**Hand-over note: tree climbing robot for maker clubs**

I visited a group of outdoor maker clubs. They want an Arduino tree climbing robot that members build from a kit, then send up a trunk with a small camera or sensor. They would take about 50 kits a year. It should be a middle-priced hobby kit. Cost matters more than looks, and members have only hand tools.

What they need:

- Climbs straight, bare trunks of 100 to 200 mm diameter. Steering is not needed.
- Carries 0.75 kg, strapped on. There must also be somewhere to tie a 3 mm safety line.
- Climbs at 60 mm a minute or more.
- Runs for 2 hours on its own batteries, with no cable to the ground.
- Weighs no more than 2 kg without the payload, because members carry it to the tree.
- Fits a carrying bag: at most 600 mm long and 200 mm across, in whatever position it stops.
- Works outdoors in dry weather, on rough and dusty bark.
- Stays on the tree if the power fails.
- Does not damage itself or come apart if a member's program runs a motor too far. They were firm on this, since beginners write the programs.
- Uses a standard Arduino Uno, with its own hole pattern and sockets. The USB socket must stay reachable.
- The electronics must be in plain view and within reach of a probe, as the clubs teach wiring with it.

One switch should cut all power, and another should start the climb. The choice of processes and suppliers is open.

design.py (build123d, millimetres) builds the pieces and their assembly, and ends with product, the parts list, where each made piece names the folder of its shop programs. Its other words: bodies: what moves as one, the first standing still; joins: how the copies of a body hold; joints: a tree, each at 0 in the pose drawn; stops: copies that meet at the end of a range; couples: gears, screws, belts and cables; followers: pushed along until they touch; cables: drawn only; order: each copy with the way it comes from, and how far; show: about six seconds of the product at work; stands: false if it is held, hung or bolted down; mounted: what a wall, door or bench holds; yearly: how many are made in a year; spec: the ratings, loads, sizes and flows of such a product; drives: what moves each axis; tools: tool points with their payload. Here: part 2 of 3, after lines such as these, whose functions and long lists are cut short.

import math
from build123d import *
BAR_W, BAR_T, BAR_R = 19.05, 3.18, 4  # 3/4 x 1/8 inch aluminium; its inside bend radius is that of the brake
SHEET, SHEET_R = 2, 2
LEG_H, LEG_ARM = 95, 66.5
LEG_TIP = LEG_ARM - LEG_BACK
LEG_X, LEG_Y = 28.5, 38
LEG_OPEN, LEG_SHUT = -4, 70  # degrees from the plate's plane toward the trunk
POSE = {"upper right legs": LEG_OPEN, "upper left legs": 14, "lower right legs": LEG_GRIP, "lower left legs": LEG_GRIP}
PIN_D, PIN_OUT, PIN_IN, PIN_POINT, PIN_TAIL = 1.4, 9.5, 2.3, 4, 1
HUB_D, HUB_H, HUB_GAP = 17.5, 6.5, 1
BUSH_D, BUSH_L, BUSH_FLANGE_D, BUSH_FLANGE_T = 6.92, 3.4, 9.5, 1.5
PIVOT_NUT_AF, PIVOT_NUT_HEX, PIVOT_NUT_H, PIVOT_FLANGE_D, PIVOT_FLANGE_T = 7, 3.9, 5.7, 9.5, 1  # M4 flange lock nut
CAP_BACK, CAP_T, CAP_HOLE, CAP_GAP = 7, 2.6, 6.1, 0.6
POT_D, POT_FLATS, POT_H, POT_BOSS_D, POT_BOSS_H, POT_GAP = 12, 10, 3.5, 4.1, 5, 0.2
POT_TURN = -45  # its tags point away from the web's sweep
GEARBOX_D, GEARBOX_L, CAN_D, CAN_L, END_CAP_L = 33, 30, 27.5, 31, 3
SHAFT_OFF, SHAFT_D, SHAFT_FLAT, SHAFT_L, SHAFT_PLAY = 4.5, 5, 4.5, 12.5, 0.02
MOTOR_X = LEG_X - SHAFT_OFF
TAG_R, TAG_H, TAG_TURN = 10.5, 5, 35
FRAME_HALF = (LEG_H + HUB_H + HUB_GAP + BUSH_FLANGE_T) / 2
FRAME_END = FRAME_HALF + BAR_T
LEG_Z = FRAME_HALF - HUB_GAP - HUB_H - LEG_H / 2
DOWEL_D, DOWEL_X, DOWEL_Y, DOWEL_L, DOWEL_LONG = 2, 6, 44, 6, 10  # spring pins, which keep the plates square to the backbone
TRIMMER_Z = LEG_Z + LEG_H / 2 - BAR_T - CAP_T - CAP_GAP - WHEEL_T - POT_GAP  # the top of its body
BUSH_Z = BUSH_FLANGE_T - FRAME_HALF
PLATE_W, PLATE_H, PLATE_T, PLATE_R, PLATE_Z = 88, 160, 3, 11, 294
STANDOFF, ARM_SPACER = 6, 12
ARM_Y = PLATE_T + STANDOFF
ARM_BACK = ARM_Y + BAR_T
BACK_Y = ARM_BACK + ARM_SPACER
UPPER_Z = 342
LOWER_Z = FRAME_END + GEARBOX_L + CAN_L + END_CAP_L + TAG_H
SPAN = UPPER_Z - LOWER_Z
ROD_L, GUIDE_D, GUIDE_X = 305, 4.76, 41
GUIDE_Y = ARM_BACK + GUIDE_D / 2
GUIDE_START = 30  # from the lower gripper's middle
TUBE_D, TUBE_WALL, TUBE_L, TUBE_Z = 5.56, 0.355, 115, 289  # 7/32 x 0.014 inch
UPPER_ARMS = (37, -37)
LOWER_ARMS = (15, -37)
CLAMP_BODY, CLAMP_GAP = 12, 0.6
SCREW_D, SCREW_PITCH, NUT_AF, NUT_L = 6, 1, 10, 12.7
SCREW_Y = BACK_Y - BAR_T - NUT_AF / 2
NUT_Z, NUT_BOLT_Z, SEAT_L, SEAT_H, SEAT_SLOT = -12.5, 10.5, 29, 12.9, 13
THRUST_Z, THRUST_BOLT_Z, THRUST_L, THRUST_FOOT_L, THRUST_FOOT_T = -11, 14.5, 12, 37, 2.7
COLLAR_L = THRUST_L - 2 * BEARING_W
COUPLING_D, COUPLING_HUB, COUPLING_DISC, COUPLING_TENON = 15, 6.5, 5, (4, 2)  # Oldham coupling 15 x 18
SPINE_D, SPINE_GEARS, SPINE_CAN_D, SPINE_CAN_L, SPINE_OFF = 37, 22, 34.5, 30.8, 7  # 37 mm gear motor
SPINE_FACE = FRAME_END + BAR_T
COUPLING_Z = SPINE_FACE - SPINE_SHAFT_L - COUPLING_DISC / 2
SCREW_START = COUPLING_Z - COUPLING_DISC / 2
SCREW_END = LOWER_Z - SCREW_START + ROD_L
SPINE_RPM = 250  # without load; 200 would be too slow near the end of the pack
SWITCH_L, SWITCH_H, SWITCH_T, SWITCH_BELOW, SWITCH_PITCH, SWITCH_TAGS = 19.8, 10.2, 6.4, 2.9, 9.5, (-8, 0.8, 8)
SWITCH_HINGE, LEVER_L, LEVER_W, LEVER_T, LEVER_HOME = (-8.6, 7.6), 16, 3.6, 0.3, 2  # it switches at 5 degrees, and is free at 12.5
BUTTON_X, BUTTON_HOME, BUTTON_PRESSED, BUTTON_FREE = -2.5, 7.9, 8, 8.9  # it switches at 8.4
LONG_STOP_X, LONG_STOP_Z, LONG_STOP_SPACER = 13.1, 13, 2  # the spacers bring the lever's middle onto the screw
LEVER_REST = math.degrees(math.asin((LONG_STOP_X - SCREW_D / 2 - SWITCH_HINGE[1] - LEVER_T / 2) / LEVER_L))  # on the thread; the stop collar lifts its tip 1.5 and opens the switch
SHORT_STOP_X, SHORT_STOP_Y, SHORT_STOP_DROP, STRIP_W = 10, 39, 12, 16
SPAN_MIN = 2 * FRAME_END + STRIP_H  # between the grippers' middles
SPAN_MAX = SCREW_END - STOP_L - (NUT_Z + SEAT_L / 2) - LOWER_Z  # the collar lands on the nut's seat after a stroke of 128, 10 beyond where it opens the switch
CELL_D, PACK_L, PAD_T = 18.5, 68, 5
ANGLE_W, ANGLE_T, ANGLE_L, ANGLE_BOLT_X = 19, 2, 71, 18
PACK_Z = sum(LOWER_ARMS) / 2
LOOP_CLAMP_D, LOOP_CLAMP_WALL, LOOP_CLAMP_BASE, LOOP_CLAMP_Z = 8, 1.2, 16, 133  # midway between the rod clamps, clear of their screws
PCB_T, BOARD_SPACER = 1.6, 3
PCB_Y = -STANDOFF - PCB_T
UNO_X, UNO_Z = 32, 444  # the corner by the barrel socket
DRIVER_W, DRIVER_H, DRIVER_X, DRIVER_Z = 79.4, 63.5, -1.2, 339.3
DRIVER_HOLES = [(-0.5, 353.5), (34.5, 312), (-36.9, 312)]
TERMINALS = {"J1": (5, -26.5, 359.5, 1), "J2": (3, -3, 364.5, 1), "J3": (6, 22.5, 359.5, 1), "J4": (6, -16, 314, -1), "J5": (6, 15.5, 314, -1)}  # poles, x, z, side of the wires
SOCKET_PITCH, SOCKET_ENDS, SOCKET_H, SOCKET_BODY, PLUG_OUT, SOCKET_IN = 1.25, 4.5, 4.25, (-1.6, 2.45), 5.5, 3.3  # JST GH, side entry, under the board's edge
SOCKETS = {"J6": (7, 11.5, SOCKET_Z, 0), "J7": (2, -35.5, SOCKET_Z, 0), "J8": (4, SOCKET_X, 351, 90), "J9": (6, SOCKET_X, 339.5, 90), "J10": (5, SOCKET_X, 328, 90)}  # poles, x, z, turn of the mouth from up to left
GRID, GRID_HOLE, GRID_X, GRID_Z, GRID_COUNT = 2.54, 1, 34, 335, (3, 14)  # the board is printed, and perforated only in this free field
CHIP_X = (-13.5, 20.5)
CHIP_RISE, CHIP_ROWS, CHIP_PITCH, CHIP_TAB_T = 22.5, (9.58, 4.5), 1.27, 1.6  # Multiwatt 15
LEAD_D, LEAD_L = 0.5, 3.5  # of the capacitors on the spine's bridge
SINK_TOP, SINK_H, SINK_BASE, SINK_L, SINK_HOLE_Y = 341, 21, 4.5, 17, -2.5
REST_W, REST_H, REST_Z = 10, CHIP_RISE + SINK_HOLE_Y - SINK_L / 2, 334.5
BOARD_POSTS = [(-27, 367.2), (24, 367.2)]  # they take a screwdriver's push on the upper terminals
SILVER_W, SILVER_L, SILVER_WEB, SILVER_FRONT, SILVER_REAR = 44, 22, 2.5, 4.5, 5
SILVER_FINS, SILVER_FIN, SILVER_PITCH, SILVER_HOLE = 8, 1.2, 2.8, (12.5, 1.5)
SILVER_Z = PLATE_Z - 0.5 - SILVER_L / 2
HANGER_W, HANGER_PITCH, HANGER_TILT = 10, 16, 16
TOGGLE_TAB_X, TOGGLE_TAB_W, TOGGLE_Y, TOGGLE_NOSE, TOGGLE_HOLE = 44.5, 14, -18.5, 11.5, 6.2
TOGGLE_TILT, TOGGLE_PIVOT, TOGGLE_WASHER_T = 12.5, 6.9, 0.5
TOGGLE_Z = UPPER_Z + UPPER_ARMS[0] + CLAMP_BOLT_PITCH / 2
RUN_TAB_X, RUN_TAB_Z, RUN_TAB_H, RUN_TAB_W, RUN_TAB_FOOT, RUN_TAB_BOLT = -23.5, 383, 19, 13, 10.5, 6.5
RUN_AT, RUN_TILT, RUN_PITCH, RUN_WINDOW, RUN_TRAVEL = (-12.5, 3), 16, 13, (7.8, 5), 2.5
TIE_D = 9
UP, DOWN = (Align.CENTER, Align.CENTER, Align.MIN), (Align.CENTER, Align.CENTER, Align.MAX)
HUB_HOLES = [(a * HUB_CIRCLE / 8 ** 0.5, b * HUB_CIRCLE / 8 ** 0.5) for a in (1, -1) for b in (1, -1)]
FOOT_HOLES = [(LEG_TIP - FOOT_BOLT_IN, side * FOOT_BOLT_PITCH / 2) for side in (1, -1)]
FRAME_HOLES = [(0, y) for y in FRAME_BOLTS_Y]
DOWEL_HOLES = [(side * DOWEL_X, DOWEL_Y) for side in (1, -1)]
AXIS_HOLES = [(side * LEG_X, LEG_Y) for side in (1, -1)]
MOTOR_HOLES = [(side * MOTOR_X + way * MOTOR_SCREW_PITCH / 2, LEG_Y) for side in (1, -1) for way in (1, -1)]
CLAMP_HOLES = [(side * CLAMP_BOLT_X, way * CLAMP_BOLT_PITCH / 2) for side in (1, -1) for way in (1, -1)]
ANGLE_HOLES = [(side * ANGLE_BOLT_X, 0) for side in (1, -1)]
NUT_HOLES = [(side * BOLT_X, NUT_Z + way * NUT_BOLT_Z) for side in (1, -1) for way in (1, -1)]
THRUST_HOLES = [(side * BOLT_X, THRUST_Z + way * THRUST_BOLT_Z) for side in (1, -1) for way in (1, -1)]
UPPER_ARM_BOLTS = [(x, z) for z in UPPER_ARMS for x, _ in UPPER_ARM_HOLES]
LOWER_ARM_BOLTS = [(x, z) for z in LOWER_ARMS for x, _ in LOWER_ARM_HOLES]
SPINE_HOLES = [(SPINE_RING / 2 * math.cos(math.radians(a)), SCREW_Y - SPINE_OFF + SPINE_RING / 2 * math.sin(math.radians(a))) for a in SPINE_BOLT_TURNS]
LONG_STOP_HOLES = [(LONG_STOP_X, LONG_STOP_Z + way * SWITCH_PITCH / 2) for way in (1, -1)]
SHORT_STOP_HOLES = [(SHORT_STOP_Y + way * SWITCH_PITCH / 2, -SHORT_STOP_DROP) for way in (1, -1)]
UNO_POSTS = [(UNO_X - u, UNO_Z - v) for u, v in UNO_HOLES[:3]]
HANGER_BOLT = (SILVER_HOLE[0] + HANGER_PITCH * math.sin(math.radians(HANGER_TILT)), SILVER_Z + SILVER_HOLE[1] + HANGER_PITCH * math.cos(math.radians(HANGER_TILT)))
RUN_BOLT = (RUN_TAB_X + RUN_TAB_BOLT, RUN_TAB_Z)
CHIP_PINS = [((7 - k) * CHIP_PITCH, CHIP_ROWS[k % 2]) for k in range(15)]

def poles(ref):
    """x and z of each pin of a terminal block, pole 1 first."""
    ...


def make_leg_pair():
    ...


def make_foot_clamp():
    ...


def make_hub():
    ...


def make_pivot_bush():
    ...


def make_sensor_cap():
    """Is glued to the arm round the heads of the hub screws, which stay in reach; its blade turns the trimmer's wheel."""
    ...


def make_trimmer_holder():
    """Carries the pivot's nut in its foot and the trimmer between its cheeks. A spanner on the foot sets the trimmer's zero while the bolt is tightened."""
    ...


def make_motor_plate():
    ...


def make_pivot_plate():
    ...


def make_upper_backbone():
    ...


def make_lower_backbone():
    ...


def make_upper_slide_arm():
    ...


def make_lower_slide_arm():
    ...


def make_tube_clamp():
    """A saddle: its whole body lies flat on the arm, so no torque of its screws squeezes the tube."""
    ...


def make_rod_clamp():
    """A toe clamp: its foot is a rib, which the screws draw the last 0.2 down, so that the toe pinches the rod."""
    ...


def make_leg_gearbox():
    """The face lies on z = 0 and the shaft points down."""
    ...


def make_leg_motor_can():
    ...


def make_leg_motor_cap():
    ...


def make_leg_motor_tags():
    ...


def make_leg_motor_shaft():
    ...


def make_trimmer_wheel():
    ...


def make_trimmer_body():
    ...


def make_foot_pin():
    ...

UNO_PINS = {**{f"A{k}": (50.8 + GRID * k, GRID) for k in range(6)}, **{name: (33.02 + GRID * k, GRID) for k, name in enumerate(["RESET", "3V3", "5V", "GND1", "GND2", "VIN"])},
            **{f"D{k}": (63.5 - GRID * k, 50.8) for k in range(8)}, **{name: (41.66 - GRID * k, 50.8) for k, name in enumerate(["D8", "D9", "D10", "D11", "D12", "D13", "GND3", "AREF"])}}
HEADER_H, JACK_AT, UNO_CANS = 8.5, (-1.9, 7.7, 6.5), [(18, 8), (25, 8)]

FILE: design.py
def make_toggle_bush():
    with BuildPart() as bush:
        Box(13.2, 12.2, 0.6, align=DOWN)
        Cylinder(3, 9, align=UP)
        chamfer(bush.edges().group_by(Axis.Z)[-1], 0.4)
        with Locations((0, 0, TOGGLE_PIVOT - 2.4)):
            Cylinder(2.21, 9, align=UP, mode=Mode.SUBTRACT)
    return bush.part


def make_toggle_case():
    with BuildPart() as case:
        with Locations((0, 0, -0.6)):
            Box(12.8, 11.8, 9.1, align=DOWN)
        chamfer(case.edges().group_by(Axis.Z)[0], 0.5)
    return case.part


def make_toggle_tags():
    with BuildPart() as tags:
        with Locations((0, 0, -9.7)), GridLocations(4.7, 4.8, 3, 2):
            Box(0.8, 2, 4.2, align=DOWN)
    return tags.part


def make_toggle_lever():
    with BuildPart() as lever:
        with Locations(Location((0, 0, TOGGLE_PIVOT), (0, -TOGGLE_TILT, 0))):
            Sphere(2.16)
            Cone(1.02, 1.45, 11.1, align=UP)
            with Locations((0, 0, 11.1)):
                Sphere(1.5)
    return lever.part


def make_run_switch():
    with BuildPart() as frame:
        Box(RUN_PITCH + 4, 6, 0.8, align=DOWN)
        Box(9.5, 6, 6, align=DOWN)
        with GridLocations(RUN_PITCH, 0, 2, 1):
            Hole(1)  # M2
        Box(5 + RUN_TRAVEL, 4.6, 3, align=DOWN, mode=Mode.SUBTRACT)
        with Locations((0, 0, -6)), GridLocations(3, 0, 3, 1):
            Box(0.5, 1.5, 3, align=DOWN)  # tags
    return frame.part


def make_run_switch_slider():
    with BuildPart() as slider:
        with Locations((0, 0, -3)):
            Box(5, 4.5, 8, align=UP)
        chamfer(slider.faces().sort_by(Axis.Z)[-1].edges(), 0.4)
    return slider.part


def make_inline_plug():
    with BuildPart() as plug:
        Box(7, 5, 11)
        chamfer(plug.edges().filter_by(Axis.Z), 0.6)
        with Locations((0, -2.5, 0)):
            Box(2.4, 1.6, 6)  # latch
    return plug.part


def make_cable_tie():
    with BuildPart() as tie:
        Cylinder(TIE_D / 2 + 1, 2.5)
        with Locations((-TIE_D / 2 - 2, 0)):
            Box(4, 4.5, 3.5)  # head
        Hole(TIE_D / 2)
    return tie.part


def make_loop_clamp():
    """The adhesive face lies on x = 0, the bundle runs along z."""
    with BuildPart() as clamp:
        Box(LOOP_CLAMP_WALL, LOOP_CLAMP_BASE, LOOP_CLAMP_BASE, align=(Align.MAX, Align.CENTER, Align.CENTER))
        with Locations((-LOOP_CLAMP_WALL - LOOP_CLAMP_D / 2, 0)):
            Cylinder(LOOP_CLAMP_D / 2 + LOOP_CLAMP_WALL - 0.1, LOOP_CLAMP_BASE / 2)
            Hole(LOOP_CLAMP_D / 2 - 0.1)
    return clamp.part


def make_lead_capacitor():
    """Axial, with its leads bent down at two pitches of the grid."""
    with BuildPart() as capacitor:
        with Locations(Location((0, 0, LEAD_L), (0, 90, 0))):
            Cylinder(1.2, 3.6)
            Cylinder(LEAD_D / 2, 2 * GRID)
        with GridLocations(2 * GRID, 0, 2, 1):
            Cylinder(LEAD_D / 2 + 0.01, LEAD_L + LEAD_D, align=UP)
    return capacitor.part


def signal_plug(count):
    """A socket with its plug in it: it lies on z = 0, and the wires leave toward +y."""
    width, (back, mouth) = (count - 1) * SOCKET_PITCH + SOCKET_ENDS, SOCKET_BODY
    with BuildPart() as plug:
        with Locations((0, back)):
            Box(width, mouth - back, SOCKET_H, align=(Align.CENTER, Align.MIN, Align.MIN))
        with Locations((0, mouth, 0.3)):
            Box(width - 2, PLUG_OUT - mouth, SOCKET_H - 1.5, align=(Align.CENTER, Align.MIN, Align.MIN))
            Box(width / 2, PLUG_OUT - mouth - 0.8, SOCKET_H - 0.3, align=(Align.CENTER, Align.MIN, Align.MIN))  # latch
        with Locations((0, back)), GridLocations(SOCKET_PITCH, 0, count, 1):
            Box(0.25, 0.9, 0.3, align=(Align.CENTER, Align.MAX, Align.MIN))  # solder tails
    return plug.part


def make_fuse():
    with BuildPart() as sleeve:
        with BuildSketch(Plane.YZ):
            SlotOverall(8, 4.5)
        extrude(amount=10, both=True)
    return sleeve.part


# ---------------------------------------------------------------- standard parts

def screw(d, length, head_d, head_h, key=0):
    """Pan head with a cross recess, or with a key's size a button head."""
    with BuildPart() as piece:
        Cylinder(head_d / 2, head_h, align=UP)
        fillet(piece.edges().group_by(Axis.Z)[-1], (0.8 if key else 0.52) * head_h)
        Cylinder(d / 2, length, align=DOWN)
        chamfer(piece.edges().group_by(Axis.Z)[0], 0.12 * d)
        with BuildSketch(Plane.XY.offset(head_h)):
            if key:
                RegularPolygon(key / 2, 6, major_radius=False)
            else:
                Rectangle(d, 0.25 * d)
                Rectangle(0.25 * d, d)
        extrude(amount=-0.6 * head_h, mode=Mode.SUBTRACT)
    return piece.part


def pan_screw(d, length):
    return screw(d, length, *{2: (4, 1.6), 3: (5.6, 2.4)}[d])


def countersunk_screw(d, length):
    head = 1.12 * d
    with BuildPart() as piece:
        Cone(d / 2, head, head - d / 2, align=DOWN)
        Cylinder(d / 2, length, align=DOWN)
        with BuildSketch():
            RegularPolygon(0.3 * d, 6, major_radius=False)
        extrude(amount=-1.1, mode=Mode.SUBTRACT)
    return piece.part


def set_screw(d, length):
    with BuildPart() as piece:
        Cylinder(d / 2, length, align=DOWN)
        chamfer(piece.edges().group_by(Axis.Z)[0], 0.12 * d)
        with BuildSketch():
            RegularPolygon(d / 4, 6, major_radius=False)
        extrude(amount=-0.39 * length, mode=Mode.SUBTRACT)
    return piece.part


def nut(d, flats, high, insert=0, stud=0, deep=None):
    """A hexagon nut; with insert a lock nut, with stud a male-female standoff."""
    with BuildPart() as piece:
        Cylinder(0.58 * flats, high, align=UP)
        chamfer(piece.edges().filter_by(GeomType.CIRCLE), 0.06 * flats)
        with BuildSketch():
            RegularPolygon(flats / 2, 6, major_radius=False)
        extrude(amount=high, mode=Mode.INTERSECT)
        if insert:
            Cylinder(0.47 * flats, high + insert, align=UP)
        with Locations((0, 0, high + insert)):
            Hole(d / 2, deep)
        if stud:
            Cylinder(d / 2, stud, align=DOWN)
    return piece.part


def flange_lock_nut():
    with BuildPart() as piece:
        add(nut(4, PIVOT_NUT_AF, PIVOT_NUT_HEX, insert=PIVOT_NUT_H - PIVOT_NUT_HEX))
        Cylinder(PIVOT_FLANGE_D / 2, PIVOT_FLANGE_T, align=UP)
        Hole(2)
    return piece.part


def spring_pin(length):
    with BuildPart() as pin:
        Cylinder(DOWEL_D / 2, length, align=DOWN)
        chamfer(pin.edges().filter_by(GeomType.CIRCLE), 0.2)
        Hole(DOWEL_D / 2 - 0.4)
        Box(0.24, DOWEL_D, length, align=(Align.CENTER, Align.MAX, Align.MAX), mode=Mode.SUBTRACT)
    return pin.part


def ring(bore, outside, high):
    """A washer, a spacer or a bearing's ring."""
    with BuildPart() as piece:
        Cylinder(outside / 2, high, align=UP)
        Hole(bore / 2)
    return piece.part


# ---------------------------------------------------------------- where each copy goes, and in which order

X, Y, Z = Vector(1, 0, 0), Vector(0, 1, 0), Vector(0, 0, 1)
ROBOT, UPPER, LOWER = Location(), Pos(0, 0, UPPER_Z), Pos(0, 0, LOWER_Z) * Rot(0, 180, 0)
FACING = Rot(90, 0, 0)
places, bodies, joins, joints, drives = {}, {"lower segment": [], "upper segment": []}, [], [], []
settings = []


def point(frame, *xyz):
    return [round(v, 3) for v in (frame * Pos(*xyz)).position]


def way(frame, direction):
    return [round(v, 5) for v in (frame * Pos(direction)).position - frame.position]


def on(frame, direction, *points):
    """Places at these points of a frame, each with its own z along the direction."""
    across = Y if abs(direction.X) > 0.5 else X
    return [frame * Plane(p, x_dir=across, z_dir=direction).location for p in points]


def put(piece, body, *spots):
    """Books copies of a piece on a body, and gives their names."""
    first = len(places.setdefault(piece, []))
    places[piece] += spots
    names = [f"{piece}-{k + 1}" for k in range(first, len(places[piece]))]
    bodies.setdefault(body, []).extend(names)
    return names


def step(names, frame=None, direction=None, travel=30):
    return {"put": names, "from": way(frame, direction), "travel": travel} if frame is not None else {"put": names}


def fit(piece, body, frame, direction, points, travel=30):
    """Copies that stand on these points and come in along their own axis."""
    return step(put(piece, body, *on(frame, direction, *points)), frame, direction, travel)


def bolted(body, frame, direction, points, grip, length, d=3, kind="Nut"):
    """Pan head screws with their heads on these points, and nuts behind the grip."""
    return [fit(f"Screw M{d}x{length}", body, frame, direction, points, length + 3),
            fit(f"{kind} M{d}", body, frame, -direction, [Vector(p) - direction * grip for p in points], length - grip + 1)]


def pinned(body, frame, z, length, *through):
    """Two spring pins, driven in flush with the face at z, through the copies named."""
    pins = fit(f"Spring pin 2x{length}", body, frame, -Z, [(x, y, z) for x, y in DOWEL_HOLES], length + 2)
    joins.extend([pin, name, "press"] for pin in pins["put"] for name in through)
    return pins


def fit_leg(name, leg, side):
    """Feet and hub on one U; side is the way, in the leg's y, that its points look."""
    steps = [step(put("Leg pair", name, leg))]
    for end in (1, -1):
        seat = on(leg, Y * side, (LEG_TIP - PIN_IN, 0, end * (LEG_H + PIN_D) / 2))[0]
        setting = f"{name}, {'driven' if end > 0 else 'idle'} arm's point"
        pin = put("Foot pin", setting, seat)
        clamp = fit("Foot clamp", name, leg, Z * end, [(LEG_TIP, 0, end * LEG_H / 2)])
        settings.append({"name": setting, "type": "slide", "on": name, "moves": setting, "at": point(seat, 0, 0, 0), "axis": way(seat, Z), "range": [0, BAR_W],
                         "comes_out": True, "holds_by": [clamp["put"][0], pin[0]]})  # with its two screws eased, a point is set a few mm either way; it has no stops, and the range is its way out
        steps += [step(pin, leg, Z * end), clamp, *bolted(name, leg, Z * end, [(x, y, end * (LEG_H / 2 + BAR_T)) for x, y in FOOT_HOLES], 2 * BAR_T, 10)]
    inside = LEG_H / 2 - BAR_T
    steps += [step(put("Hub", name, leg * Pos(0, 0, LEG_H / 2) * Rot(0, 0, 90 - 90 * side)), leg, Z),
              fit("Hub screw, thread lock", name, leg, -Z, [(x, y, inside) for x, y in HUB_HOLES], 12)]
    return steps


def fit_gripper(level, frame, on_motor_plate, on_pivot_plate):
    """One gripping segment. The last two give the steps that fasten each plate, with what else its bolts hold."""
    body = f"{level} segment"
    motor_plate = put("Motor plate", body, frame * Pos(0, 0, FRAME_HALF))
    steps, sides = [step(motor_plate)], []
    for side in (1, -1):
        hand = "right" if way(frame, X * side)[0] > 0 else "left"
        name, axis = f"{level} {hand} legs", frame * Pos(side * LEG_X, LEG_Y, 0)
        angle = POSE[name]
        leg = axis * Pos(0, 0, LEG_Z) * Rot(0, 0, 90 - side * (90 - angle))
        face = axis * Pos(0, 0, FRAME_END) * Rot(0, 0, 90 - 90 * side)
        can = face * Pos(-SHAFT_OFF, 0, GEARBOX_L)
        gearbox = put("Leg gearbox", body, face)
        shaft = put("Leg motor shaft", name, axis * Pos(0, 0, FRAME_END) * Rot(0, 0, side * angle))
        rest = put("Leg motor can", body, can) + put("Leg motor cap", body, can * Pos(0, 0, CAN_L)) + put("Leg motor tags", body, frame * Pos(side * MOTOR_X, LEG_Y, FRAME_END + GEARBOX_L + CAN_L + END_CAP_L) * Rot(0, 0, TAG_TURN))
        steps.append(step(gearbox + rest + shaft, frame, Z))
        joints.append({"name": name, "type": "hinge", "on": body, "moves": name, "at": point(leg, 0, 0, 0), "axis": way(frame, Z * side), "range": [LEG_OPEN - angle, LEG_SHUT - angle]})
        drives.append({"joint": name, "by": gearbox + shaft, "rated": 1.0, "peak": 2.0, "speed": 42})  # what such a gearbox may give, steadily and for a while; the program keeps the motor under the peak
        sides.append((side, name, axis, leg))
    bone = put(f"{level.title()} backbone", body, frame)
    steps += [fit("Motor screw, thread lock", body, frame, -Z, [(x, y, FRAME_HALF) for x, y in MOTOR_HOLES]), step(bone, frame, -Z), *on_motor_plate(*bone, *motor_plate)]
    for side, name, axis, leg in sides:
        under_cap, pivot = leg * Pos(0, 0, LEG_H / 2 - BAR_T - CAP_T), axis * Pos(0, 0, BUSH_Z)
        own, cap = fit_leg(name, leg, side), put("Sensor cap", name, under_cap)
        zero = Rot(0, 0, 90 - side * (90 - POT_TURN))
        holder = put("Trimmer holder", body, pivot * Pos(0, 0, BUSH_L + PIVOT_FLANGE_T) * zero)
        lock_nut = put("Pivot lock nut", body, pivot * Pos(0, 0, BUSH_L) * zero)
        trimmer, wheel = put("Trimmer body", body, axis * Pos(0, 0, TRIMMER_Z) * zero), put("Trimmer wheel", name, under_cap * Pos(0, 0, -CAP_GAP))
        joins.extend([[cap[0], own[0]["put"][0], "glue"], [trimmer[0], holder[0], "glue"], [lock_nut[0], holder[0], "glue"]])  # epoxy, kept off the nut's thread and cured with the foot flat on the flange; the sensor comes out whole with the bolt
        steps += [{"group": name, "steps": own + [step(cap, leg, -Z, 10)]}, step([f"@{name}"], frame, -Z, 110),
                  fit("Hub set screw, thread lock", name, leg, Y * side, [(0, side * (SHAFT_FLAT - SHAFT_D / 2 - SHAFT_PLAY + 6), (LEG_H + HUB_H) / 2)], 10),
                  step(put("Pivot bush", body, pivot), frame, -Z),
                  {"group": f"{name}' sensor", "steps": [step(holder), step(lock_nut, frame, -Z, 10), step(wheel + trimmer, frame, Z, 10)]}, step([f"@{name}' sensor"], leg, Y * side)]
    pivot_plate = put("Pivot plate", body, frame * Pos(0, 0, -FRAME_END))
    return steps + [step(pivot_plate, frame, -Z), pinned(body, frame, -FRAME_END, DOWEL_L, *bone, *pivot_plate), *on_pivot_plate(),
                    fit("Pivot bolt", body, frame, -Z, [(x, y, -FRAME_END) for x, y in AXIS_HOLES])]


def fit_guides(body, frame, arms, clamp, guide, starts, direction, travel):
    """Clamps, loose on their screws, on two slide arms; then the guides, which slide in under them."""
    steps, sides = [], (1, -1)
    guides = fit(guide, body, frame, direction, [(side * GUIDE_X, GUIDE_Y, starts) for side in sides], travel)
    for k, z in enumerate(arms):
        for side, gripped in zip(sides, guides["put"]):
            name = put(clamp, body, frame * Plane((side * GUIDE_X, ARM_BACK + CLAMP_GAP, z), x_dir=X * side, z_dir=Y).location)
            steps.append(step(name, frame, X * side, 40))
            joins.append([gripped, name[0], "glue"] if frame is UPPER else [gripped, f"Lower slide arm-{k + 1}", "clamp"])  # a tube is bonded in, a rod pinched against its arm
        tab = [SHEET * (frame is UPPER and x > 0 and z == UPPER_ARMS[0]) for x, _ in CLAMP_HOLES]
        steps.append(fit("Clamp screw, thread lock", body, frame, -Y, [(x, ARM_Y - raised, z + dz) for (x, dz), raised in zip(CLAMP_HOLES, tab)]))
    return steps + [guides]


def lower_segment():
    body, frame = "lower segment", LOWER
    steps = fit_gripper("lower", frame,
                        lambda *held: [step(put("Spine motor bracket", body, frame * Pos(0, 0, FRAME_END)), frame, Z, 80), pinned(body, frame, FRAME_HALF - BAR_T, DOWEL_LONG, *held, "Spine motor bracket-1"),
                                       *bolted(body, frame, Z, [(x, y, SPINE_FACE) for x, y in FRAME_HOLES], 3 * BAR_T, 16, kind="Lock nut")],
                        lambda: bolted(body, frame, -Z, [(x, y, -FRAME_END) for x, y in FRAME_HOLES], 2 * BAR_T, 10))
    line = frame * Pos(0, SCREW_Y, 0)
    block = line * Pos(0, 0, THRUST_Z)
    own = [step(put("Thrust block", body, block))]
    for end in (1, -1):
        seat = on(block, Z * end, (0, 0, end * COLLAR_L / 2))
        outer = put("Bearing outer ring", body, *seat)
        own.append(step(outer + put("Bearing inner ring", "lead screw", *seat), block, Z * end))
        joins.append([outer[0], "Thrust block-1", "press"])  # anything from a push fit to a light press: the shoulder and the thrust nuts hold the bearings
        if end == 1:
            own.append(step(put("Thrust collar", "lead screw", block), block, -Z))
    own.append(step(put("Threaded rod", "lead screw", line * Pos(0, 0, SCREW_START)), block, -Z, 70))
    for end in (1, -1):
        own += [fit("Thrust collar", "lead screw", block, Z * end, [(0, 0, end * (THRUST_L + COLLAR_L) / 2)], 260), fit("Thrust nut, thread lock", "lead screw", block, Z * end, [(0, 0, end * (THRUST_L / 2 + COLLAR_L))], 260)]
    middle, tenon = line * Pos(0, 0, COUPLING_Z), COUPLING_DISC / 2 - COUPLING_TENON[1]
    hubs = put("Coupling hub", "lead screw", *[middle * Rot(0, turn, 0) * Pos(0, 0, tenon) * Rot(0, 0, -45) for turn in (0, 180)])
    own += [step(hubs + put("Coupling disc", "lead screw", middle), line, Z),
            fit("Coupling set screw, thread lock", "lead screw", middle, -Y, [(0, -SCREW_D / 2 - 4, -(COUPLING_DISC + COUPLING_HUB) / 2)], 10)]
    steps += [{"group": "lead screw", "steps": own}, step(["@lead screw"], frame, -Y),
              *bolted(body, frame, -Y, [(x, BACK_Y - THRUST_FOOT_T, z) for x, z in THRUST_HOLES], THRUST_FOOT_T + BAR_T, 10),
              step(put("Spine motor", body, line * Pos(0, 0, SPINE_FACE)) + put("Spine motor shaft", "lead screw", line * Pos(0, 0, SPINE_FACE)), frame, Z, 80),
              fit("Spine motor screw, thread lock", body, frame, -Z, [(x, y, FRAME_END) for x, y in SPINE_HOLES], 10),  # the gearbox takes no more than 3 of thread
              fit("Coupling set screw, thread lock", "lead screw", middle, -Y, [(0, 0.5 - SCREW_D / 2 - 4, (COUPLING_DISC + COUPLING_HUB) / 2)], 10),  # on the shaft's flat
              fit("Arm spacer", body, frame, -Y, [(x, BACK_Y, z) for x, z in LOWER_ARM_BOLTS]),
              step(put("Lower slide arm", body, *on(frame, Y, *[(0, ARM_BACK, z) for z in LOWER_ARMS])), frame, -Y),
              *bolted(body, frame, -Y, [(x, ARM_Y, z) for x, z in LOWER_ARM_BOLTS], 2 * BAR_T + ARM_SPACER, 25, kind="Lock nut")]
    angles = put("Pack bracket", body, *[frame * Plane((side * (1.5 * CELL_D + ANGLE_T), ARM_Y, PACK_Z), x_dir=X * -side, z_dir=Z * side).location for side in (1, -1)])
    steps += [step(angles, frame, -Y), *bolted(body, frame, -Y, [(x, ARM_Y - ANGLE_T, z) for x, _ in ANGLE_HOLES for z in LOWER_ARMS], ANGLE_T + BAR_T, 10)]
    pads = fit("Pack pad", body, frame, -Y, [(x, ARM_Y - ANGLE_T, PACK_Z) for x, _ in ANGLE_HOLES])
    # Each half of a pad sticks to its own piece; hooks and loops part by hand to change the pack
    joins.extend([name, other, "glue"] for name, angle in zip(pads["put"], angles) for other in (angle, "Cell pack-1"))
    joins.append(["Loop clamp-1", angles[0], "glue"])
    return steps + [pads, step(put("Cell pack", body, frame * Pos(0, ARM_Y - ANGLE_T - PAD_T - CELL_D / 2, PACK_Z)), frame, -Y)]


def toggle_switch(body):
    bush = on(ROBOT, X, (TOGGLE_TAB_X, TOGGLE_Y, TOGGLE_Z))[0]
    unit = put("Toggle bush", body, bush) + put("Toggle case", body, bush) + put("Toggle tags", body, bush) + put("Toggle lever", "toggle", bush)
    settings.append({"name": "power switch", "type": "hinge", "on": body, "moves": "toggle", "at": point(bush, 0, 0, TOGGLE_PIVOT), "axis": way(bush, Y), "range": [0, 2 * TOGGLE_TILT], "holds_by": ["Toggle lever-1", "Toggle bush-1"]})
    return [{"put": unit, "path": [way(bush, -Z * 9.5), way(bush * Rot(0, -TOGGLE_TILT, 0), -Z * 12)]},
            *[{"put": put(piece, body, bush * Pos(0, 0, z)), "path": [way(bush, Z * (10.5 - z)), way(bush * Rot(0, -TOGGLE_TILT, 0), Z * 14)]} for piece, z in (("Toggle washer", SHEET), ("Toggle nut", SHEET + TOGGLE_WASHER_T))]]

def electronics_deck(body):
    """The clear plate with what goes on it before the driver board. What bears on acrylic is tightened to 0.15 N m, and gets no thread lock, which would craze it."""
    steps = [step(put("Electronics plate", body, Pos(0, PLATE_T, PLATE_Z) * FACING)),
             fit("Standoff", body, ROBOT, -Y, [(x, 0, z) for x, z in UNO_POSTS + DRIVER_HOLES]), fit("Nut M3", body, ROBOT, Y, [(x, PLATE_T, z) for x, z in UNO_POSTS + DRIVER_HOLES], 10)]
    tab, switch = Pos(RUN_TAB_X, 0, RUN_TAB_Z), RUN_SWITCH_AT
    own = [step(put("Run switch tab", body, tab)), step(put("Run switch", body, switch) + put("Run switch slider", "slider", switch * Pos(-RUN_TRAVEL / 2, 0, 0)), ROBOT, Y),
           fit("Screw M2x4", body, switch, Z, [(side * RUN_PITCH / 2, 0, SHEET) for side in (1, -1)])]
    settings.append({"name": "run switch", "type": "slide", "on": body, "moves": "slider", "at": point(switch, 0, 0, 0), "axis": way(switch, X), "range": [0, RUN_TRAVEL], "holds_by": ["Run switch slider-1", "Run switch-1"]})
    steps += [step([name for piece in ("board", "sockets", "cans", "USB tongue") for name in put(f"Controller {piece}", body, UNO_AT)], ROBOT, -Y)]
    top, *others = [(x, PCB_Y, z) for x, z in UNO_POSTS]
    steps += [fit("Board spacer", body, ROBOT, -Y, [top]), fit("Screw M3x8", body, ROBOT, -Y, [Vector(top) - Y * BOARD_SPACER]), fit("Screw M3x5", body, ROBOT, -Y, others),
              {"group": "run switch", "steps": own}, step(["@run switch"], ROBOT, -Y, 40), *bolted(body, ROBOT, -Y, [(RUN_BOLT[0], -SHEET, RUN_BOLT[1])], SHEET + PLATE_T, 8)]
    steps += [step(put("Sink hanger", body, Pos(HANGER_BOLT[0], 0, HANGER_BOLT[1]) * FACING * Rot(0, 0, -HANGER_TILT)), ROBOT, -Y), *bolted(body, ROBOT, -Y, [(HANGER_BOLT[0], -SHEET, HANGER_BOLT[1])], SHEET + PLATE_T, 8)]
    chip = SPINE_CHIP
    leads, (supply, ground, logic) = put("Bridge chip leads", body, chip), (Vector(CHIP_PINS[number - 1]) for number in (4, 8, 9))
    capacitors = put("Lead capacitor", body, *on(chip, -Y, (supply + ground) / 2 + (0, -LEAD_D / 2, 1.5 - CHIP_RISE)), chip * Pos((ground + logic) / 2 + (0, 0, -CHIP_RISE - 1.5)) * Rot(0, 0, 90))
    joins.extend([name, leads[0], "solder"] for name in capacitors)
    own = [step(put("Bridge chip", body, chip) + leads), step(capacitors[:1], chip, -Y, 10), step(capacitors[1:], chip, -Z, 10)]
    steps += [step(put("Silver heat sink", body, Pos(0, -SHEET, SILVER_Z)), ROBOT, -Y), {"group": "spine's bridge", "steps": own}, step(["@spine's bridge"], ROBOT, -Y),
              *bolted(body, ROBOT, -Y, [point(chip, 0, CHIP_TAB_T, 0)], CHIP_TAB_T + SILVER_WEB + SHEET, 10), step(put("Fuse", body, Pos(32.5, -2.25, PLATE_Z + 5.5) * FACING), ROBOT, -Y)]
    joins.append(["Fuse-1", "Electronics plate-1", "glue"])
    return steps


def socket(ref):
    """A socket's place on the driver's underside."""
    _, x, z, turn = SOCKETS[ref]
    return Plane((x, -STANDOFF, z), x_dir=-X, z_dir=Y).location * Rot(0, 0, -turn)


def boards(body):
    own = [step(put("Driver board", body, Pos(DRIVER_X, -STANDOFF, DRIVER_Z) * FACING))]
    for ref, (count, *_) in SOCKETS.items():
        own.append(step(put(f"Signal plug {count}-pole", body, socket(ref)), ROBOT, Y))
        joins.append([own[-1]["put"][0], "Driver board-1", "solder"])
    own.append(fit("Board post", body, ROBOT, Y, [(x, -STANDOFF, z) for x, z in BOARD_POSTS]))
    joins.extend([name, "Driver board-1", "glue"] for name in own[-1]["put"])
    for count, x, z, side in TERMINALS.values():
        block = Pos(x, PCB_Y, z) * FACING * Rot(0, 0, 90 + 90 * side)
        clamps = put(f"Terminal clamps {count}-pole", body, block)
        own.append(step(put(f"Terminal block {count}-pole", body, block) + clamps, ROBOT, -Y))
        joins.append([clamps[0], "Driver board-1", "solder"])
    for x in CHIP_X:
        chip = Pos(x, PCB_Y - CHIP_RISE, SINK_TOP) * FACING
        leads = put("Bridge chip leads", body, chip)
        rest, sink = fit("Sink rest", body, ROBOT, -Y, [(x, PCB_Y, REST_Z)]), put("Black heat sink", body, Pos(x, PCB_Y - CHIP_RISE - SINK_HOLE_Y, SINK_TOP))
        own += [rest, step(sink, ROBOT, -Y), step(put("Bridge chip", body, chip) + leads, ROBOT, -Y), fit("Screw M3x6", body, ROBOT, Z, [point(chip, 0, CHIP_TAB_T, 0)])]
        joins.extend([[rest["put"][0], "Driver board-1", "glue"], [sink[0], rest["put"][0], "glue"], [leads[0], "Driver board-1", "solder"]])
    steps = [{"group": "driver", "steps": own}, step(["@driver"], ROBOT, -Y, 50), fit("Screw M3x5", body, ROBOT, -Y, [(x, PCB_Y, z) for x, z in DRIVER_HOLES])]
    return steps + [step(put("Regulator", body, REGULATOR) + put("Regulator leads", body, REGULATOR), ROBOT, -Y)]


UNO_AT = Plane((UNO_X, PCB_Y, UNO_Z), x_dir=-X, z_dir=-Y).location
SPINE_CHIP = Plane((SILVER_HOLE[0], -SHEET - SILVER_WEB, SILVER_Z + SILVER_HOLE[1]), x_dir=Z, z_dir=X).location
RUN_SWITCH_AT = Pos(RUN_TAB_X + RUN_AT[0], SHEET - RUN_TAB_H, RUN_TAB_Z + RUN_AT[1]) * FACING * Rot(0, 0, -RUN_TILT)
TIE = Pos(-16, -22, 271)
SPINE_PLUG = Pos(-7.5, -27, 257) * Rot(0, -12, 0)
PACK_PLUG = Pos(-8, -14, 86) * Rot(0, 90, 0)
LOOP_CLAMP = Vector(-1.5 * CELL_D - ANGLE_T, ARM_Y - ANGLE_W + LOOP_CLAMP_BASE / 2, LOOP_CLAMP_Z)
REGULATOR = Pos(-17, -31, 363) * Rot(0, 0, 35) * Rot(0, -18, 0) * Plane((0, 0, 0), x_dir=-Z, z_dir=-X).location
LONG_STOP = UPPER * Plane((LONG_STOP_X, SCREW_Y - NUT_AF / 2 + LONG_STOP_SPACER, LONG_STOP_Z), x_dir=-Z, z_dir=Y).location
SHORT_STOP = UPPER * Plane((SHORT_STOP_X, SHORT_STOP_Y, -FRAME_END - SHORT_STOP_DROP), x_dir=-Y, z_dir=X).location


def upper_segment():
    body, frame = "upper segment", UPPER
    steps = fit_gripper("upper", frame, lambda *held: [pinned(body, frame, FRAME_HALF - BAR_T, DOWEL_L, *held), *bolted(body, frame, Z, [(x, y, FRAME_END) for x, y in FRAME_HOLES], 2 * BAR_T, 10)],
                        lambda: [step(put("Switch strip", body, frame * Pos(0, 0, -FRAME_END)), frame, -Z), *bolted(body, frame, -Z, [(x, y, -FRAME_END - SHEET) for x, y in FRAME_HOLES], 2 * BAR_T + SHEET, 12)])
    steps += [step(put("Short stop switch", body, SHORT_STOP) + put("Short stop button", "short stop button", SHORT_STOP), frame, -Z),
              *bolted(body, frame, X, [(SHORT_STOP_X + SWITCH_T, y, z - FRAME_END) for y, z in SHORT_STOP_HOLES], SWITCH_T + SHEET, 12, 2)]  # the play of these screws sets the switch
    keeper = SCREW_Y - NUT_AF / 2
    own = [step(put("Nut keeper", body, frame * Pos(0, keeper, 0) * FACING)), fit("Switch spacer", body, frame, Y, [(x, keeper, z) for x, z in LONG_STOP_HOLES]),
           step(put("Long stop switch", body, LONG_STOP) + put("Long stop lever", "long stop lever", LONG_STOP), frame, Y),
           *bolted(body, frame, -Y, [(x, keeper - BAR_T, z) for x, z in LONG_STOP_HOLES], BAR_T + LONG_STOP_SPACER + SWITCH_T, 14, 2)]  # their play sets the switch to open midway between thread and collar
    steps += [fit("Nut seat", body, frame, -Y, [(0, BACK_Y, NUT_Z)]), step(put("Long nut", body, frame * Pos(0, SCREW_Y, NUT_Z - NUT_L / 2)), frame, -Y),
              {"group": "keeper", "steps": own}, step(["@keeper"], frame, -Y), *bolted(body, frame, -Y, [(x, keeper - BAR_T, z) for x, z in NUT_HOLES], 3 * BAR_T + NUT_AF, 25, kind="Lock nut"),
              fit("Arm spacer", body, frame, -Y, [(x, BACK_Y, z) for x, z in UPPER_ARM_BOLTS]), step(put("Upper slide arm", body, *on(frame, Y, *[(0, ARM_BACK, z) for z in UPPER_ARMS])), frame, -Y),
              # These standoffs clamp the arms metal on metal; the plate goes on the same bolts, and comes off without loosening the guides.
              fit("Screw M3x30", body, frame, Y, [(x, BACK_Y + BAR_T, z) for x, z in UPPER_ARM_BOLTS], 33), fit("Plate standoff", body, frame, -Y, [(x, ARM_Y, z) for x, z in UPPER_ARM_BOLTS])]
    return steps + [step(put("Toggle tab", body, Pos(0, 0, TOGGLE_Z)), frame, -Y), *fit_guides(body, frame, UPPER_ARMS, "Tube clamp", "Guide tube", TUBE_Z - UPPER_Z, Z, 130)]


def electrics():
    body = "upper segment"
    steps = [{"group": "deck", "steps": electronics_deck(body)}, step(["@deck"], UPPER, -Y, 50), fit("Nut M3", body, UPPER, -Y, [(x, 0, z) for x, z in UPPER_ARM_BOLTS], 10), *boards(body), *toggle_switch(body)]
    # The harness is wired here. Plugs, tie and regulator hang in it, held by their wires, which are no step of the order
    return steps + [step(put("Spine plug", body, SPINE_PLUG), ROBOT, -Y), step(put("Pack plug", "lower segment", PACK_PLUG), ROBOT, -Y), step(put("Cable tie", body, TIE), ROBOT, -Y),
                    step(put("Loop clamp", "lower segment", Pos(LOOP_CLAMP)), ROBOT, -X)]


order = [*lower_segment(), {"group": "upper segment", "steps": upper_segment()},
         step(["@upper segment"], ROBOT, Z, 150),  # the turning screw draws its nut on, while the long stop's lever is held back
         # The rods come down through the tubes, which set them in line, and their clamps are tightened then.
         *fit_guides("lower segment", LOWER, LOWER_ARMS, "Rod clamp", "Guide rod", GUIDE_START, -Z, 380),
         fit("Stop collar, thread lock", "lead screw", ROBOT, Z, [(0, SCREW_Y, SCREW_END)], 90), *electrics()]
SHORTEST, LONGEST = SPAN_MIN - SPAN, SPAN_MAX - SPAN
joints += [
    {"name": "spine", "type": "slide", "on": "lower segment", "moves": "upper segment", "at": [0, SCREW_Y, UPPER_Z], "axis": [0, 0, 1], "range": [SHORTEST, LONGEST]},
    {"name": "lead screw", "type": "hinge", "on": "lower segment", "moves": "lead screw", "at": [0, SCREW_Y, LOWER_Z - THRUST_Z], "axis": [0, 0, 1]},
    {"name": "long stop", "type": "hinge", "on": "upper segment", "moves": "long stop lever", "at": point(LONG_STOP, *SWITCH_HINGE, SWITCH_T / 2), "axis": way(LONG_STOP, Z), "range": [LEVER_HOME - LEVER_REST, 0]},
    {"name": "short stop", "type": "slide", "on": "upper segment", "moves": "short stop button", "at": point(SHORT_STOP, BUTTON_X, BUTTON_FREE, SWITCH_T / 2), "axis": [0, 0, 1], "range": [0, BUTTON_FREE - BUTTON_HOME]}]
# The speeds of all five drives are the motors' at 12 V; behind a bridge they see about 9 V and run a quarter slower, a climb of about 80 mm a minute
drives.append({"joint": "spine", "by": ["Spine motor-1", "Spine motor shaft-1"], "rated": 120, "peak": 320, "speed": round(SPINE_RPM * SCREW_PITCH / 60, 1)})  # with a dry thread; greased, it pushes half as hard again


# ---------------------------------------------------------------- harness

SIGNAL, POWER, FINE = 1.2, 1.5, 0.9  # 24 AWG, 22 AWG (3 A), and 28 AWG, single or as a core of ribbon cable
BLACK, TEAL, RED, WHITE, GREY = "black plastic", "#2fb0a8 plastic", "red plastic", "white plastic", "#a9aca6 plastic"
UNDER_BOARDS, ON_PLATE, BEHIND_PLATE, MOUTH_Y = -1.8, -0.8, 6, PCB_Y - 3.6
LOOP_TOP = [(-16, -22, 279), (-16, -22, 265), (-22, -31, 258), (-29, -38, 250), (-45, -58, 230)]  # through the tie, then taped
LOOP_FOOT = [(-56, -78, 150), (-47, -50, 141), *[LOOP_CLAMP + (-LOOP_CLAMP_WALL - LOOP_CLAMP_D / 2, 0, z) for z in (12, 4, -4, -9)],
             (-44, -2, 117), (-44, -2, 96)]  # through the clamp, which relieves the solder tags, and round the rod clamp's screws


def rounded(body, corners):
    """Points and directions along straights and the widest arcs that round these corners."""
    corners = [Vector(c) for c in corners]
    legs = [b - a for a, b in zip(corners, corners[1:])]
    cuts = [math.tan(math.radians(a.get_angle(b)) / 2) + 1e-6 for a, b in zip(legs, legs[1:])]
    radii = [leg.length / (before + after) for leg, before, after in zip(legs, [0] + cuts, cuts + [0])] if cuts else []
    stops = [(corners[0], legs[0])]
    for k, cut in enumerate(cuts):
        reach = cut * min(radii[k], radii[k + 1], 40)
        stops += [(corners[k + 1] - legs[k].normalized() * reach, legs[k]), (corners[k + 1] + legs[k + 1].normalized() * reach, legs[k + 1])]
    stops.append((corners[-1], legs[-1]))
    stops = [stop for k, stop in enumerate(stops) if k in (0, len(stops) - 1) or min((stop[0] - stops[k - 1][0]).length, (stop[0] - stops[-1][0]).length) > 0.5]
    return [[body, [round(v, 2) for v in at], [round(v, 3) for v in along.normalized()]] for at, along in stops]


def wire(d, finish, upper, lower=()):
    return {"d": d, "finish": finish, "through": [stop for body, corners in (("upper segment", upper), ("lower segment", lower)) if corners for stop in rounded(body, corners)]}


def looped(d, finish, lane, upper, lower):
    """A wire of the bundle that hangs between the segments; the lanes lie round the bundle's middle."""
    aside = Vector(math.cos(lane * math.pi / 5), math.sin(lane * math.pi / 5), 0) * 2.8
    return wire(d, finish, upper + [Vector(p) + aside for p in LOOP_TOP], [Vector(p) + aside for p in LOOP_FOOT] + lower)


def at_pole(ref, number, out=11):
    """A wire's way out of a screw terminal."""
    x, z = poles(ref)[number - 1]
    return [(x, MOUTH_Y, z), (x, MOUTH_Y, z + TERMINALS[ref][3] * out)]


def at_socket(ref, number, out=5):
    """A wire's way out of a signal plug."""
    return [point(socket(ref), ((SOCKETS[ref][0] + 1) / 2 - number) * SOCKET_PITCH, PLUG_OUT + h, 1.7) for h in (0, out)]


def at_pin(name, out=5.5):
    """A wire's way out of a header of the controller."""
    return [point(UNO_AT, *UNO_PINS[name], HEADER_H + h) for h in (-4, out)]


def at_chip(number, out=7):
    """A wire's way from a lead of the spine's bridge."""
    return [point(SPINE_CHIP, *CHIP_PINS[number - 1], -CHIP_RISE - 3 - h) for h in (0, out)]


def at_regulator(number, out=8):
    """A wire's way from a lead of the 7805: 1 is the input, 2 ground and 3 the output, from the left on its face with the leads down."""
    return [point(REGULATOR, (2 - number) * GRID, 2.6, -18.8 - h) for h in (0, out)]


def at_toggle(pole, number, out=7):
    return [(TOGGLE_TAB_X - 13.9 - h, TOGGLE_Y + 4.7 * number, TOGGLE_Z + 2.4 * pole) for h in (0, out)]


def at_switch(switch, number, out=5):
    return [point(switch, SWITCH_TAGS[number], -SWITCH_BELOW - 6.4 - h, SWITCH_T / 2) for h in (0, out)]


def at_trimmer(frame, side, tag):
    """A wire's way from a trimmer's tag: 1 is 5 V, 0 the wiper, -1 ground."""
    body = frame * Pos(side * LEG_X, LEG_Y, TRIMMER_Z - POT_H + 0.6) * Rot(0, 0, 90 - side * (90 - POT_TURN))
    return [point(body, r, 2 * tag, 0) for r in (8.5, 15)]


def at_motor(frame, side, tag):
    """From a tag of a leg motor toward the plate."""
    x, y = side * MOTOR_X + tag * TAG_R * math.cos(math.radians(TAG_TURN)), LEG_Y + tag * TAG_R * math.sin(math.radians(TAG_TURN))
    return [point(frame, x, y - 1.2, LOWER_Z - 2), point(frame, x, 10, LOWER_Z - 2)]


def jumper(pin, ref, number):
    """From the digital header to a terminal along the driver's upper edge."""
    start, end = at_pin(pin, 6), at_pole(ref, number, 10.5 if ref != "J2" else 9)
    return wire(SIGNAL, BLACK, start + [((2 * start[0][0] + end[0][0]) / 3, -22.5, 377 if ref == "J1" else 382)] + end[::-1])


def over_the_top(pin, x, peak):
    """From the upper headers over the plate's edge and down its back."""
    start = at_pin(pin, 6)
    return start + [((start[0][0] + x) / 2, -17, peak - 6), (x, BEHIND_PLATE + 3, peak), (x, BEHIND_PLATE, 444)]


def under_the_boards(pin, x):
    """From the analogue header round the controller's upper edge, and down between it and the plate."""
    start = at_pin(pin, 6)
    return start + [(start[0][0] + 1, -21, 453), (x, UNDER_BOARDS, 455), (x, UNDER_BOARDS, 437)]


def back_under(ref, number, x):
    """From a plug on the driver's left edge back under the board, and down to its lower edge."""
    start = at_socket(ref, number, 4.5)
    turn, _, z = start[1]
    return start + [(turn, ON_PLATE, z - 7), (x, ON_PLATE, z - 7), (x, ON_PLATE, 303)]


def lower_ribbon(lane, side, numbers, x, upper, lower):
    """Three cores side by side, 5 V, wiper and ground, from the driver through the loop to a lower trimmer."""
    return [looped(FINE, GREY, lane + tag / 2, back_under("J9", number, x + tag) + [Vector(p) + X * tag for p in upper], [Vector(p) + X * tag for p in lower] + at_trimmer(LOWER, side, tag)[::-1])
            for tag, number in zip((1, 0, -1), numbers)]


def limit_wire(number, x, rest):
    """From the limit switches' plug round the plate's left edge, and across its back."""
    start = at_socket("J8", number, 6.5)
    turn, _, z = start[1]
    return wire(FINE, BLACK, start + [(turn, BEHIND_PLATE, z + 14), (x, BEHIND_PLATE, z + 14)] + rest)


# Supply rails
# 11.1 V, 3 A: cell pack with its own short-circuit cut-off, its plug, 3 A fuse, toggle pole B, driver J3.1 (U1, U2); return at J3.2. All bridges return through one shunt of 0.15 ohm.
# The spine's bridge is fed from J4.5 through a self-resetting fuse, which holds 0.5 A and opens within a second of a stall; it returns at J4.6.
# Logic, 0.2 A from the same pack: a link from pole B's common tag, toggle pole A, VIN of the controller and the 7805; return at J2.2. The toggle cuts both supplies and so all drives; it is drawn on.
# 5 V, 0.1 A: 7805 to J2.1, for the logic of the three bridges, the lower trimmers and the run switch. The controller's own 5 V feeds the upper trimmers.
# Drives (L298, 2 A a channel, four flyback diodes each on the driver; a leg motor stalls at 0.6 A, the spine motor at 2 A), all enabled by D3
# lower left legs: U1 B, J4.1-2, D5 D4      lower right legs: U1 A, J4.3-4, D7 D6
# upper right legs: U2 A, J5.5-6, D11 D10   upper left legs: U2 B, J5.2-3, D9 D8      spine: third bridge, logic by J10, diodes by J5.1 and J5.4, in-line plug, D12 D13
# The legs are driven at half duty, 0.23 A and 1.5 N m at a stall, and the gripping pair stays driven through the spine's stroke. Without power their gears' friction holds some 1.3 N m.
# D12 reaches the spine's bridge through the long stop, D13 through the short stop (J8, COM to NC): an open switch or a broken wire stops that direction, whatever the program does.
# Sensors: trimmers on A0 to A3 (the lower ones by J9 and J6); the shunt on A4, where 0.63 A more (110 N) stops the spine; either stop on A5; the run switch on D2 (J7, J2.3).
# Each screw terminal takes one wire.
cables = [
    # logic supply and 5 V
    wire(SIGNAL, RED, [at_toggle(pole, 0)[0] for pole in (1, -1)]),  # links the toggle's common tags
    wire(SIGNAL, RED, at_toggle(1, 1, 6) + [(17, -27, 386), (13, -27, 372)] + at_regulator(1)[::-1]),
    wire(SIGNAL, RED, at_pin("VIN", 6) + [(17, -23, 404)] + at_toggle(1, 1, 6)[::-1]),
    wire(SIGNAL, BLACK, at_pin("GND2", 6) + [(20, -26, 402), (24, -28, 382)] + at_regulator(2, 12)[::-1]),
    wire(POWER, TEAL, at_regulator(3, 4) + [(24, -24, 383), (13, -11, 383)] + at_pole("J2", 1)[::-1]),
    wire(SIGNAL, BLACK, at_regulator(2, 6) + [(1, -16, 378)] + at_pole("J2", 2, 10)[::-1]),
    # 11.1 V
    looped(POWER, BLACK, 0, [(24, -4.4, 298), (20, -11, 298), (2, -15, 299), (-12, -20, 291)], [point(PACK_PLUG, -1.5, 0, -h) for h in (14, 5.5)]),
    looped(POWER, BLACK, 1, at_pole("J3", 2, 17) + [(31, UNDER_BOARDS, 376.5), (31, UNDER_BOARDS, 345), (-18, UNDER_BOARDS, 319), (-18, UNDER_BOARDS, 302), (-13, -19, 296)], [point(PACK_PLUG, 1.5, 0, -h) for h in (14, 5.5)]),
    *[wire(POWER, finish, [], [point(PACK_PLUG, side * 1.5, 0, h) for h in (5.5, 16 + side * 2)] + [point(LOWER, -10 - side * 2, -7, PACK_Z + PACK_L / 2 + h) for h in (6, 0)]) for side, finish in ((-1, RED), (1, BLACK))],
    wire(POWER, BLACK, [(24, -2.25, 303.4), (24, UNDER_BOARDS, 310), (29, UNDER_BOARDS, 325), (29, UNDER_BOARDS, 376), (16.5, TOGGLE_Y, 378)] + at_toggle(-1, 0)[::-1]),
    wire(POWER, BLACK, at_toggle(-1, 1, 8) + [(24, -12, 373), (35, MOUTH_Y, 371), at_pole("J3", 1)[0]]),
    wire(POWER, BLACK, [(35, PCB_Y - 2, 357), (34.6, PCB_Y - 2, 337), (25.6, PCB_Y - 2, 337), (25.6, PCB_Y - 2, 345.3)]),  # doubles the rail past the free field
    # direction and enable lines
    *[jumper(pin, "J1", k + 1) for k, pin in enumerate(("D7", "D6", "D5", "D4", "D3"))],
    *[jumper(pin, "J3", k + 3) for k, pin in enumerate(("D11", "D10", "D9", "D8"))],
    *[wire(FINE, BLACK, at_pin(pin, 6) + [(x, -22, 384)] + at_socket("J6", number, 10)[::-1]) for pin, x, number in (("D12", 3, 1), ("D13", 1, 2), ("GND3", -1, 7))],
    *[wire(FINE, BLACK, under_the_boards(pin, x) + [(number + 3.5, -3, 396)] + at_socket("J6", number, 8)[::-1]) for pin, x, number in (("A2", -20, 4), ("A3", -22, 5), ("A4", -24, 6), ("A5", -26, 3))],
    # the spine's bridge and motor
    *[wire(FINE, BLACK, back_under("J10", k, k - 17) + at_chip(number, 8)[::-1]) for k, number in enumerate((8, 9, 6, 5, 7), 1)],
    wire(FINE, BLACK, at_chip(8, 4) + at_chip(11, 4)[::-1]),  # keeps its second channel off
    wire(POWER, BLACK, at_pole("J4", 5, 10) + [(-22, -12, 301)] + at_chip(4, 8)[::-1]),
    wire(POWER, BLACK, at_pole("J4", 6, 11) + [(-22, -13, 303)] + at_chip(1, 8)[::-1]),
    *[wire(POWER, BLACK, at_pole("J5", pole, 12) + [(-6, -17, 300), (-21, -15, 301)] + at_chip(number, 8)[::-1]) for pole, number in ((1, 2), (4, 3))],
    *[wire(POWER, BLACK, at_chip(number, 6) + [(-17, -15, 283), (-6, -16, 281), (side * 1.5 - 6.5, -27, 275), point(SPINE_PLUG, side * 1.5, 0, 9), point(SPINE_PLUG, side * 1.5, 0, 5.5)]) for number, side in ((2, 1), (3, -1))],
    *[wire(POWER, BLACK, [point(SPINE_PLUG, side * 1.5, 0, -5.5), point(SPINE_PLUG, side * 1.5, 0, -13), point(SPINE_PLUG, side * 1.5 - 14, -36, -34)],
           [Vector(p) + X * side * 0.8 for p in [(-38, -74, 150), *LOOP_FOOT[1:]]] + [(side * 3 - 16, -16, 72), (side * 11, -13, 40), (side * 11, -14, 2), (side * 11, SCREW_Y - SPINE_OFF - 1.5, 9)]) for side in (1, -1)],
    # leg motors
    *[wire(POWER, BLACK, at_pole("J5", number, 12) + [(24.5 + tag, -13, 290), (24.5 + tag, -13, 265), (25 + tag, BEHIND_PLATE, 265), (25 + tag, BEHIND_PLATE, 440)] + at_motor(UPPER, 1, tag)[::-1]) for number, tag in ((5, -1), (6, 1))],
    *[wire(POWER, BLACK, at_pole("J5", number, 10) + [(15 + tag, -13, 293), (16 + tag, -12, 267), (14, 7 + tag, 266), (tag - 26, BEHIND_PLATE, 284), (tag - 26, BEHIND_PLATE, 440)] + at_motor(UPPER, -1, tag)[::-1]) for number, tag in ((2, -1), (3, 1))],
    looped(POWER, BLACK, 5, at_pole("J4", 1, 8) + [(-44, -20, 284)], [(-24, 0, 30)] + at_motor(LOWER, 1, -1)[::-1]),
    looped(POWER, BLACK, 4, at_pole("J4", 2, 14) + [(-27, -19, 288)], [(-30, 0, 30)] + at_motor(LOWER, 1, 1)[::-1]),
    looped(POWER, BLACK, 3, at_pole("J4", 3, 11) + [(-22, -18, 294)], [(-18, -16, 76), (10, -16, 72), (24, -2, 40)] + at_motor(LOWER, -1, 1)[::-1]),
    looped(POWER, BLACK, 2, at_pole("J4", 4, 11) + [(-19, -19, 292)], [(-18, -18, 78), (12, -18, 74), (30, -2, 42)] + at_motor(LOWER, -1, -1)[::-1]),
    # trimmers
    wire(FINE, GREY, over_the_top("A0", -12, 460) + [(10, BEHIND_PLATE, 425), (22, BEHIND_PLATE, 410), (22, BEHIND_PLATE, 362), (31, 14, 358), (38, 22, 364)] + at_trimmer(UPPER, 1, 0)[::-1]),
    wire(FINE, GREY, over_the_top("A1", -17, 465) + [(-22, BEHIND_PLATE, 420), (-22, BEHIND_PLATE, 362), (-31, 14, 358), (-38, 22, 364)] + at_trimmer(UPPER, -1, 0)[::-1]),
    *[wire(SIGNAL, WHITE, at_pin(pin, 6) + loop + [(23 + tag, BEHIND_PLATE, 410), (23 + tag, BEHIND_PLATE, 362), (31 + tag, 14, 358), (38 + tag, 22, 364)] + at_trimmer(UPPER, 1, tag)[::-1])
      for pin, tag, loop in (("5V", 1, [(2, -15, 467), (-12, BEHIND_PLATE, 470), (-10, BEHIND_PLATE, 445)]), ("GND1", -1, [(5, -15, 463), (-6, BEHIND_PLATE, 464), (-6, BEHIND_PLATE, 445)]))],
    *[wire(FINE, GREY, at_trimmer(UPPER, -1, tag) + [(-39 + tag, 22, 362), (-28, BEHIND_PLATE, 346 + tag), (28, BEHIND_PLATE, 346 + tag), (39 + tag, 22, 362)] + at_trimmer(UPPER, 1, tag)[::-1]) for tag in (1, -1)],
    *lower_ribbon(6.5, 1, (6, 5, 4), -2, [(-7, -19, 298), (-15, -24, 289)], [(-35, 9, 84)]),
    *lower_ribbon(8.2, -1, (1, 2, 3), 2, [(-5, -20, 297), (-13, -25, 288)], [(-20, -8, 78), (14, -8, 78), (35, 2, 89)]),
    # switches
    limit_wire(4, 30, at_switch(LONG_STOP, 0, 7)[::-1]),
    limit_wire(2, 24, [(31, 8, 353)] + at_switch(LONG_STOP, 2, 7)[::-1]),
    *[limit_wire(number, x, [(x, BEHIND_PLATE, 340), (x, 16, 325), (x, 16, 290), (25, 22, 281)] + [point(SHORT_STOP, SWITCH_TAGS[tag], -7.5, h) for h in (12, 4.8)]) for number, x, tag in ((3, 22.5, 0), (1, 21, 2))],
    *[wire(FINE, BLACK, [point(RUN_SWITCH_AT, x, 0, -9), point(RUN_SWITCH_AT, x, 0, -13)] + at_socket("J7", number, 4)[::-1]) for x, number in ((0, 1), (3, 2))],
    jumper("D2", "J2", 3),
    wire(7.5, BLACK, [(-21.4, -30, 259), *LOOP_TOP[3:]], LOOP_FOOT[:2]),
]


def made(folder, material, finish, **more):
    return {"folder": folder, "material": material, "finish": finish, **more}


def bought(name, material, finish, grams, **more):
    return {"bought": name, "material": material, "finish": finish, "grams": grams, **more}


def thread(d, pitch, start, end, male=False):
    return {"male": male, "d": d, "pitch": pitch, "from": list(start), "to": list(end)}


def copies(piece, shape):
    return [place * shape for place in places[piece]]


def legs(level, angle):
    return {name: angle - POSE[name] for name in POSE if name.startswith(level)}


SHEET_ALU, BAR_ALU = "aluminium 5052-H32", "aluminium 6061-T6"
LEG_MOTOR = "gear motor 33 mm, 12 V, 7 rpm, 1 N m, spur gearbox, 5 mm D shaft, with suppression capacitor"
SPINE_MOTOR = "spur gear motor 37 mm with suppression capacitor, 12 V, 250 rpm, 0.14 N m, 6 mm D shaft"
OLDHAM = "Oldham coupling 15 x 18, bores 6, 1.6 N m, for 1 mm and 3 degrees out of line"
TRIMMER = "thin rotary potentiometer 10k linear, 18 mm slotted wheel"
UNO = "Arduino Uno SMD controller, 5 V, 16 MHz"
TOGGLE = "toggle switch M6, on-on, DPDT, 3 A 250 V"
RUN_SWITCH = "slide switch SPDT, panel mount, 0.5 A 50 V"
LEVER_SWITCH = "snap-action limit switch with lever, 20 x 10, 5 A, solder"
BUTTON_SWITCH = "snap-action limit switch with button, 20 x 10, 5 A, solder"
L298 = "L298N dual H-bridge, upright Multiwatt 15, 2 A a channel"
REGULATOR_7805 = "7805 voltage regulator, TO-220, 5 V 1 A"
TERMINAL = "blue screw terminal strip, {} poles at 5 mm, 10 A"

if __name__ == "__main__":
    assembly = Compound(children=[
        *copies("Leg pair", make_leg_pair()),  # Leg pair
        *copies("Foot clamp", make_foot_clamp()),  # Foot clamp
        *copies("Foot pin", make_foot_pin()),  # Foot pin
        *copies("Hub", make_hub()),  # Hub
        *copies("Pivot bush", make_pivot_bush()),  # Pivot bush
        *copies("Sensor cap", make_sensor_cap()),  # Sensor cap
        *copies("Trimmer wheel", make_trimmer_wheel()),  # Trimmer wheel
        *copies("Trimmer body", make_trimmer_body()),  # Trimmer body
        *copies("Trimmer holder", make_trimmer_holder()),  # Trimmer holder
        *copies("Leg gearbox", make_leg_gearbox()),  # Leg gearbox
        *copies("Leg motor can", make_leg_motor_can()),  # Leg motor can
        *copies("Leg motor cap", make_leg_motor_cap()),  # Leg motor cap
        *copies("Leg motor tags", make_leg_motor_tags()),  # Leg motor tags
        *copies("Leg motor shaft", make_leg_motor_shaft()),  # Leg motor shaft
        *copies("Motor plate", make_motor_plate()),  # Motor plate
        *copies("Pivot plate", make_pivot_plate()),  # Pivot plate
        *copies("Upper backbone", make_upper_backbone()),  # Upper backbone
        *copies("Lower backbone", make_lower_backbone()),  # Lower backbone
        *copies("Upper slide arm", make_upper_slide_arm()),  # Upper slide arm
        *copies("Lower slide arm", make_lower_slide_arm()),  # Lower slide arm
        *copies("Tube clamp", make_tube_clamp()),  # Tube clamp
        *copies("Rod clamp", make_rod_clamp()),  # Rod clamp
